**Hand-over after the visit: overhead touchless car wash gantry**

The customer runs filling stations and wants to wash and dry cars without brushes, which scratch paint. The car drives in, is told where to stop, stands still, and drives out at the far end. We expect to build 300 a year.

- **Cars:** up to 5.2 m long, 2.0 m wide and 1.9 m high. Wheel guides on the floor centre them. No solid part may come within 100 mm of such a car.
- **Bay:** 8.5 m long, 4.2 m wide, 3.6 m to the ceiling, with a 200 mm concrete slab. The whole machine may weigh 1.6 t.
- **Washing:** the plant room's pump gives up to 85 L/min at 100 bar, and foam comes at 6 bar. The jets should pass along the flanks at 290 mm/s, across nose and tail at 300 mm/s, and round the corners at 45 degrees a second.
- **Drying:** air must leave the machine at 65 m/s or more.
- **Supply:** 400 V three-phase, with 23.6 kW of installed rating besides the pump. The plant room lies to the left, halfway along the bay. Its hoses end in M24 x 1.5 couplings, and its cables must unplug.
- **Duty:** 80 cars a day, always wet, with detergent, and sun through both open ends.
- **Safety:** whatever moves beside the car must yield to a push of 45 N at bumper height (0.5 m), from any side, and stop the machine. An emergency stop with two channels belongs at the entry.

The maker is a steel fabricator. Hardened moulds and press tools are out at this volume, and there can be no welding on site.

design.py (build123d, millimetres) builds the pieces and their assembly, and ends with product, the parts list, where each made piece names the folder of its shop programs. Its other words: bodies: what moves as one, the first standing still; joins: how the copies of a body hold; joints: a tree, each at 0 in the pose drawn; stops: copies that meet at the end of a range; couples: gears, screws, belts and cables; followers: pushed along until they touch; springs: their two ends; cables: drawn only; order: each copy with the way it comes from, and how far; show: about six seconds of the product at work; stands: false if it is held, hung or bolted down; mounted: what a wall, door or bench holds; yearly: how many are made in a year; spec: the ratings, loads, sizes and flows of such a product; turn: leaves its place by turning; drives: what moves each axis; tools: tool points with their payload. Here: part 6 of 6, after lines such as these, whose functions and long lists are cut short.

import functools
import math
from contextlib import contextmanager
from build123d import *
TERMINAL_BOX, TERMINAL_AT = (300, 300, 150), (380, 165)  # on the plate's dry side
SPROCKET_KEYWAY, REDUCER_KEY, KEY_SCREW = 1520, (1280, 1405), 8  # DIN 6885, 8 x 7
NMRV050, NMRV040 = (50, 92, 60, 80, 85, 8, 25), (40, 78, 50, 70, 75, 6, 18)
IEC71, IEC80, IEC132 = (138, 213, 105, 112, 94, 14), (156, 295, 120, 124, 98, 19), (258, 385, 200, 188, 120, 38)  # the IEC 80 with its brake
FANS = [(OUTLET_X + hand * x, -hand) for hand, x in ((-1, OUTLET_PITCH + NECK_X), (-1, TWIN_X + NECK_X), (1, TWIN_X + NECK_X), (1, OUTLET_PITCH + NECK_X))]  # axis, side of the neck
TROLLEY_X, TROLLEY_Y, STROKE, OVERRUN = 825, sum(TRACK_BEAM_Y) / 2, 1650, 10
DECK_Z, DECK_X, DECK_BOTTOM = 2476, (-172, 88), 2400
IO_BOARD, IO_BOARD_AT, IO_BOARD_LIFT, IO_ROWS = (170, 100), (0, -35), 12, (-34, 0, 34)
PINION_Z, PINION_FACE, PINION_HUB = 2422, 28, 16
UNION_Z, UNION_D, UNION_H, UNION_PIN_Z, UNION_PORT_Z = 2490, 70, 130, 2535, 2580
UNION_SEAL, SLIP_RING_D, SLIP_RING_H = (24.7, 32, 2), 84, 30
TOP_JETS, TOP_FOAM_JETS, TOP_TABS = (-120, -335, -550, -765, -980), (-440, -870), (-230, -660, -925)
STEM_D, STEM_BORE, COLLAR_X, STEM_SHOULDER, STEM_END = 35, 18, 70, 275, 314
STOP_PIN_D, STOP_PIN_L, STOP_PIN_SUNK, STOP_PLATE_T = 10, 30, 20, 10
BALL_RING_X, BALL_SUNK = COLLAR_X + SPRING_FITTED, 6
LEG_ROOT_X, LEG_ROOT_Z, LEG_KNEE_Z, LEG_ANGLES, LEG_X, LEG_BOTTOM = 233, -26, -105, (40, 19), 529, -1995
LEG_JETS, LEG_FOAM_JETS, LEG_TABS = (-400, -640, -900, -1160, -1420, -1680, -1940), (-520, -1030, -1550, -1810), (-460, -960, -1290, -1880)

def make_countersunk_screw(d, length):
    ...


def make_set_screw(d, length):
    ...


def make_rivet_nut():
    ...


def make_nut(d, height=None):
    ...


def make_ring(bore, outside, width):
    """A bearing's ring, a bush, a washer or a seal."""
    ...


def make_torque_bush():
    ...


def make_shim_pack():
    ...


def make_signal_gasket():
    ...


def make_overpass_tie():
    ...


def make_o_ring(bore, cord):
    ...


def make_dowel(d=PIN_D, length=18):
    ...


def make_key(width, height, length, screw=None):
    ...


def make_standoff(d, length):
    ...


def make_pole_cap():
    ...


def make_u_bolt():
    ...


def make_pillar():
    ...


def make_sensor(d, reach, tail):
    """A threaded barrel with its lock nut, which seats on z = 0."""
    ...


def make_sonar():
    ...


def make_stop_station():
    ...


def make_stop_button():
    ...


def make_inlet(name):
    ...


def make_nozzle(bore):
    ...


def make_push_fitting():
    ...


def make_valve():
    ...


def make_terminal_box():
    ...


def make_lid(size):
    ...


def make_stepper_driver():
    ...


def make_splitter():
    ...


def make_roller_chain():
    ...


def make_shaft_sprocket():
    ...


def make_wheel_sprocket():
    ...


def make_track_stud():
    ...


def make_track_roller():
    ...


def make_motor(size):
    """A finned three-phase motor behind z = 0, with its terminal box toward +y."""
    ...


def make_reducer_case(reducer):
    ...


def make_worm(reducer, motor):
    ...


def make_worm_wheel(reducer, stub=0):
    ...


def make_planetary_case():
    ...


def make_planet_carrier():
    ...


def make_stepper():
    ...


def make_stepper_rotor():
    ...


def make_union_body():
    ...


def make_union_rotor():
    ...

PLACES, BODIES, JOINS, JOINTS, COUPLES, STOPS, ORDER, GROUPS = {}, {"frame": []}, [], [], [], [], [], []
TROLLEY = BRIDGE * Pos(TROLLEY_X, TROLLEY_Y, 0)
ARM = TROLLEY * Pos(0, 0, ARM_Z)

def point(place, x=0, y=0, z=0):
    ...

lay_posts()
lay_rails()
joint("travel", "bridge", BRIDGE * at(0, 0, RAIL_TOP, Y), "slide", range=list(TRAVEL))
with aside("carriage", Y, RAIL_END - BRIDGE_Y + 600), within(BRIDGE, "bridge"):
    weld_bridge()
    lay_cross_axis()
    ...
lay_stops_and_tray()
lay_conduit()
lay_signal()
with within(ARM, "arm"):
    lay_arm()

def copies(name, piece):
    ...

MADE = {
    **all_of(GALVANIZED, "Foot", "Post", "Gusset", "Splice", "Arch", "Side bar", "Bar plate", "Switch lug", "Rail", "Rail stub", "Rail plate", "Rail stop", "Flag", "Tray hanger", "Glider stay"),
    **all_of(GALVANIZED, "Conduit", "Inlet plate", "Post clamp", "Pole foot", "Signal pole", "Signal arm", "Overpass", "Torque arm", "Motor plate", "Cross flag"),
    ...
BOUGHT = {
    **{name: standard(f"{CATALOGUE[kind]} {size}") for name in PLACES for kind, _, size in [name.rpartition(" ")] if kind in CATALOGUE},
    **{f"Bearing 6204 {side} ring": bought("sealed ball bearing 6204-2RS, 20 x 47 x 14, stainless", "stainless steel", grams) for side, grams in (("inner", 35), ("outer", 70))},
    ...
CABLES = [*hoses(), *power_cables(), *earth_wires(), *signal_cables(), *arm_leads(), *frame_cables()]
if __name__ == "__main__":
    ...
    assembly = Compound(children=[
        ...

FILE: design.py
        *copies("Nut M4", make_nut(4)),  # Nut M4
        *copies("Nut M6", make_nut(6)),  # Nut M6
        *copies("Nut M8", make_nut(8)),  # Nut M8
        *copies("Nylon screw", make_countersunk_screw(6, 20)),  # Nylon screw
        *copies("O-ring 23x2.5", make_o_ring(23, 2.5)),  # O-ring 23x2.5
        *copies("O-ring 31x2.5", make_o_ring(31, 2.5)),  # O-ring 31x2.5
        *copies("Overpass tie", make_overpass_tie()),  # Overpass tie
        *copies("Photo eye", make_sensor(18, 40, 35)),  # Photo eye
        *copies("Pillar", make_pillar()),  # Pillar
        *copies("Planet carrier", make_planet_carrier()),  # Planet carrier
        *copies("Planetary reducer", make_planetary_case()),  # Planetary reducer
        *copies("Pole cap", make_pole_cap()),  # Pole cap
        *copies("Power inlet", make_inlet("Power inlet")),  # Power inlet
        *copies("Push fitting", make_push_fitting()),  # Push fitting
        *copies("Reducer key", make_key(8, 7, REDUCER_KEY[1] - REDUCER_KEY[0], KEY_SCREW)),  # Reducer key
        *copies("Rivet nut", make_rivet_nut()),  # Rivet nut
        *copies("Roller chain", make_roller_chain()),  # Roller chain
        *copies("Set screw M6x10", make_set_screw(6, 10)),  # Set screw M6x10
        *copies("Set screw M6x12", make_set_screw(6, 12)),  # Set screw M6x12
        *copies("Set screw M6x6", make_set_screw(6, 6)),  # Set screw M6x6
        *copies("Shaft sprocket", make_shaft_sprocket()),  # Shaft sprocket
        *copies("Shaft washer", make_ring(13, 50, 6)),  # Shaft washer
        *copies("Shim pack", make_shim_pack()),  # Shim pack
        *copies("Short stand-off", make_standoff(3, IO_BOARD_LIFT)),  # Short stand-off
        *copies("Signal gasket", make_signal_gasket()),  # Signal gasket
        *copies("Sonar", make_sonar()),  # Sonar
        *copies("Splitter", make_splitter()),  # Splitter
        *copies("Stepper", make_stepper()),  # Stepper
        *copies("Stepper driver", make_stepper_driver()),  # Stepper driver
        *copies("Stepper rotor", make_stepper_rotor()),  # Stepper rotor
        *copies("Stop button", make_stop_button()),  # Stop button
        *copies("Stop pin", make_dowel(STOP_PIN_D, STOP_PIN_L)),  # Stop pin
        *copies("Stop station", make_stop_station()),  # Stop station
        *copies("Target screw", make_countersunk_screw(6, 20)),  # Target screw
        *copies("Terminal box", make_terminal_box()),  # Terminal box
        *copies("Terminal lid", make_lid(TERMINAL_BOX)),  # Terminal lid
        *copies("Thin nut M20", make_nut(20, 10)),  # Thin nut M20
        *copies("Torque bush", make_torque_bush()),  # Torque bush
        *copies("Track roller", make_track_roller()),  # Track roller
        *copies("Track roller stud", make_track_stud()),  # Track roller stud
        *copies("Travel motor", make_motor(IEC80)),  # Travel motor
        *copies("Travel reducer", make_reducer_case(NMRV050)),  # Travel reducer
        *copies("Travel rotor", make_worm(NMRV050, IEC80)),  # Travel rotor
        *copies("Travel switch", make_sensor(18, 70, 25)),  # Travel switch
        *copies("Travel worm wheel", make_worm_wheel(NMRV050)),  # Travel worm wheel
        *copies("Turn motor", make_motor(IEC71)),  # Turn motor
        *copies("Turn reducer", make_reducer_case(NMRV040)),  # Turn reducer
        *copies("Turn rotor", make_worm(NMRV040, IEC71)),  # Turn rotor
        *copies("Turn switch", make_sensor(12, 20, 35)),  # Turn switch
        *copies("Turn worm wheel", make_worm_wheel(NMRV040, DECK_Z - PINION_Z)),  # Turn worm wheel
        *copies("U-bolt", make_u_bolt()),  # U-bolt
        *copies("Union body", make_union_body()),  # Union body
        *copies("Union rotor", make_union_rotor()),  # Union rotor
        *copies("Union seal", make_ring(*UNION_SEAL)),  # Union seal
        *copies("Valve", make_valve()),  # Valve
        *copies("Washer M10", make_ring(10.5, 20, 2)),  # Washer M10
        *copies("Washer M14", make_ring(15, 28, 2.5)),  # Washer M14
        *copies("Washer M20", make_ring(21, 37, 3)),  # Washer M20
        *copies("Washer M5", make_ring(5.3, 10, 1)),  # Washer M5
        *copies("Washer M8", make_ring(8.4, 16, 1.6)),  # Washer M8
        *copies("Water nozzle", make_nozzle(1.2)),  # Water nozzle

        *copies("Wheel sprocket", make_wheel_sprocket()),  # Wheel sprocket
    ])

product = {
    "name": "Overhead touchless car wash robot",
    "yearly": 300,
    "pieces": {
        **{name: {"folder": name.lower().replace(" ", "_"), "material": material, "finish": finish} for name, (material, finish) in MADE.items()},
        **BOUGHT,
    },
    "bodies": BODIES,
    "joins": JOINS,
    "joints": JOINTS,
    "stops": STOPS,
    "couples": COUPLES,
    "followers": [{"joint": "detent", "between": ["Ball-1", "Pocket ring-1"], "toward": 1}],
    "springs": [{"copy": "Detent spring-1", "from": ["arm", point(ARM, COLLAR_X)], "to": ["ball ring", point(ARM, BALL_RING_X)]}],
    "drives": [
        {"joint": "travel", "by": ["Travel motor-1", "Travel rotor-1"], "rated": 830, "peak": 1600, "speed": 290, "brake": True},
        {"joint": "cross", "by": ["Stepper-1", "Stepper rotor-1"], "rated": 490, "peak": 980, "speed": 300, "brake": True},
        {"joint": "turn", "by": ["Turn motor-1", "Turn rotor-1"], "rated": 80, "peak": 100, "speed": 45},
        *({"joint": f"fan {n}", "by": [f"Fan motor-{n}", f"Fan rotor-{n}"], "rated": 18, "peak": 40, "speed": 2910 * 6} for n in range(1, len(FANS) + 1)),
    ],
    "tools": [{"on": "Leg pipe-1", "at": point(ARM, LEG_X, 0, LEG_JETS[3]), "payload_kg": 2}],
    "cables": CABLES,
    "order": ORDER,
    "show": [
        {"move": {"travel": -5600}, "seconds": 2.5},
        {"move": {"turn": -90}, "seconds": 0.7},
        {"move": {"cross": -STROKE}, "seconds": 1},
        {"move": {"turn": -180}, "seconds": 0.7},
        {"move": {"travel": 0}, "seconds": 2.5},
        {"move": {"turn": -270}, "seconds": 0.7},
        {"move": {"travel": -300}, "seconds": 0.4},
        {"move": {"cross": 0}, "seconds": 1},
        {"move": {"travel": 0}, "seconds": 0.4},
        {"move": {"turn": -360}, "seconds": 0.7},
        {"move": {"travel": -3100, **{f"fan {n}": side * 3600 for n, (_, side) in enumerate(FANS, 1)}}, "seconds": 1.5},
    ],
    "stands": False,
    "mounted": [copy for copy in BODIES["frame"] if copy.startswith(("Foot-", "Anchor-"))],
    "spec": {
        "grams": 1_350_000,
        "volts": 400,
        "watts": 23_600,
        "flows": [{"of": "water", "bar": 100, "in": point(TROLLEY, -UNION_D / 2 - 10, 0, UNION_PORT_Z), "out": point(PLACES["Water nozzle"][-1], z=4), "bore": 4}],
        "loads": [
            *({"in": copy, "bar": 100} for copy in ("Spindle-1", "Hub-1", "Top pipe-1", "Stem-1", "Leg pipe-1")),
            {"on": "Leg pipe-1", "newtons": 105, "way": [1, 0, 0], "at": point(ARM, LEG_X, 0, LEG_JETS[3])},  # the reaction of the jets
            {"on": "Top pipe-1", "newtons": 75, "way": [0, 0, 1], "at": point(ARM, TOP_JETS[2])},
        ],
    },
}
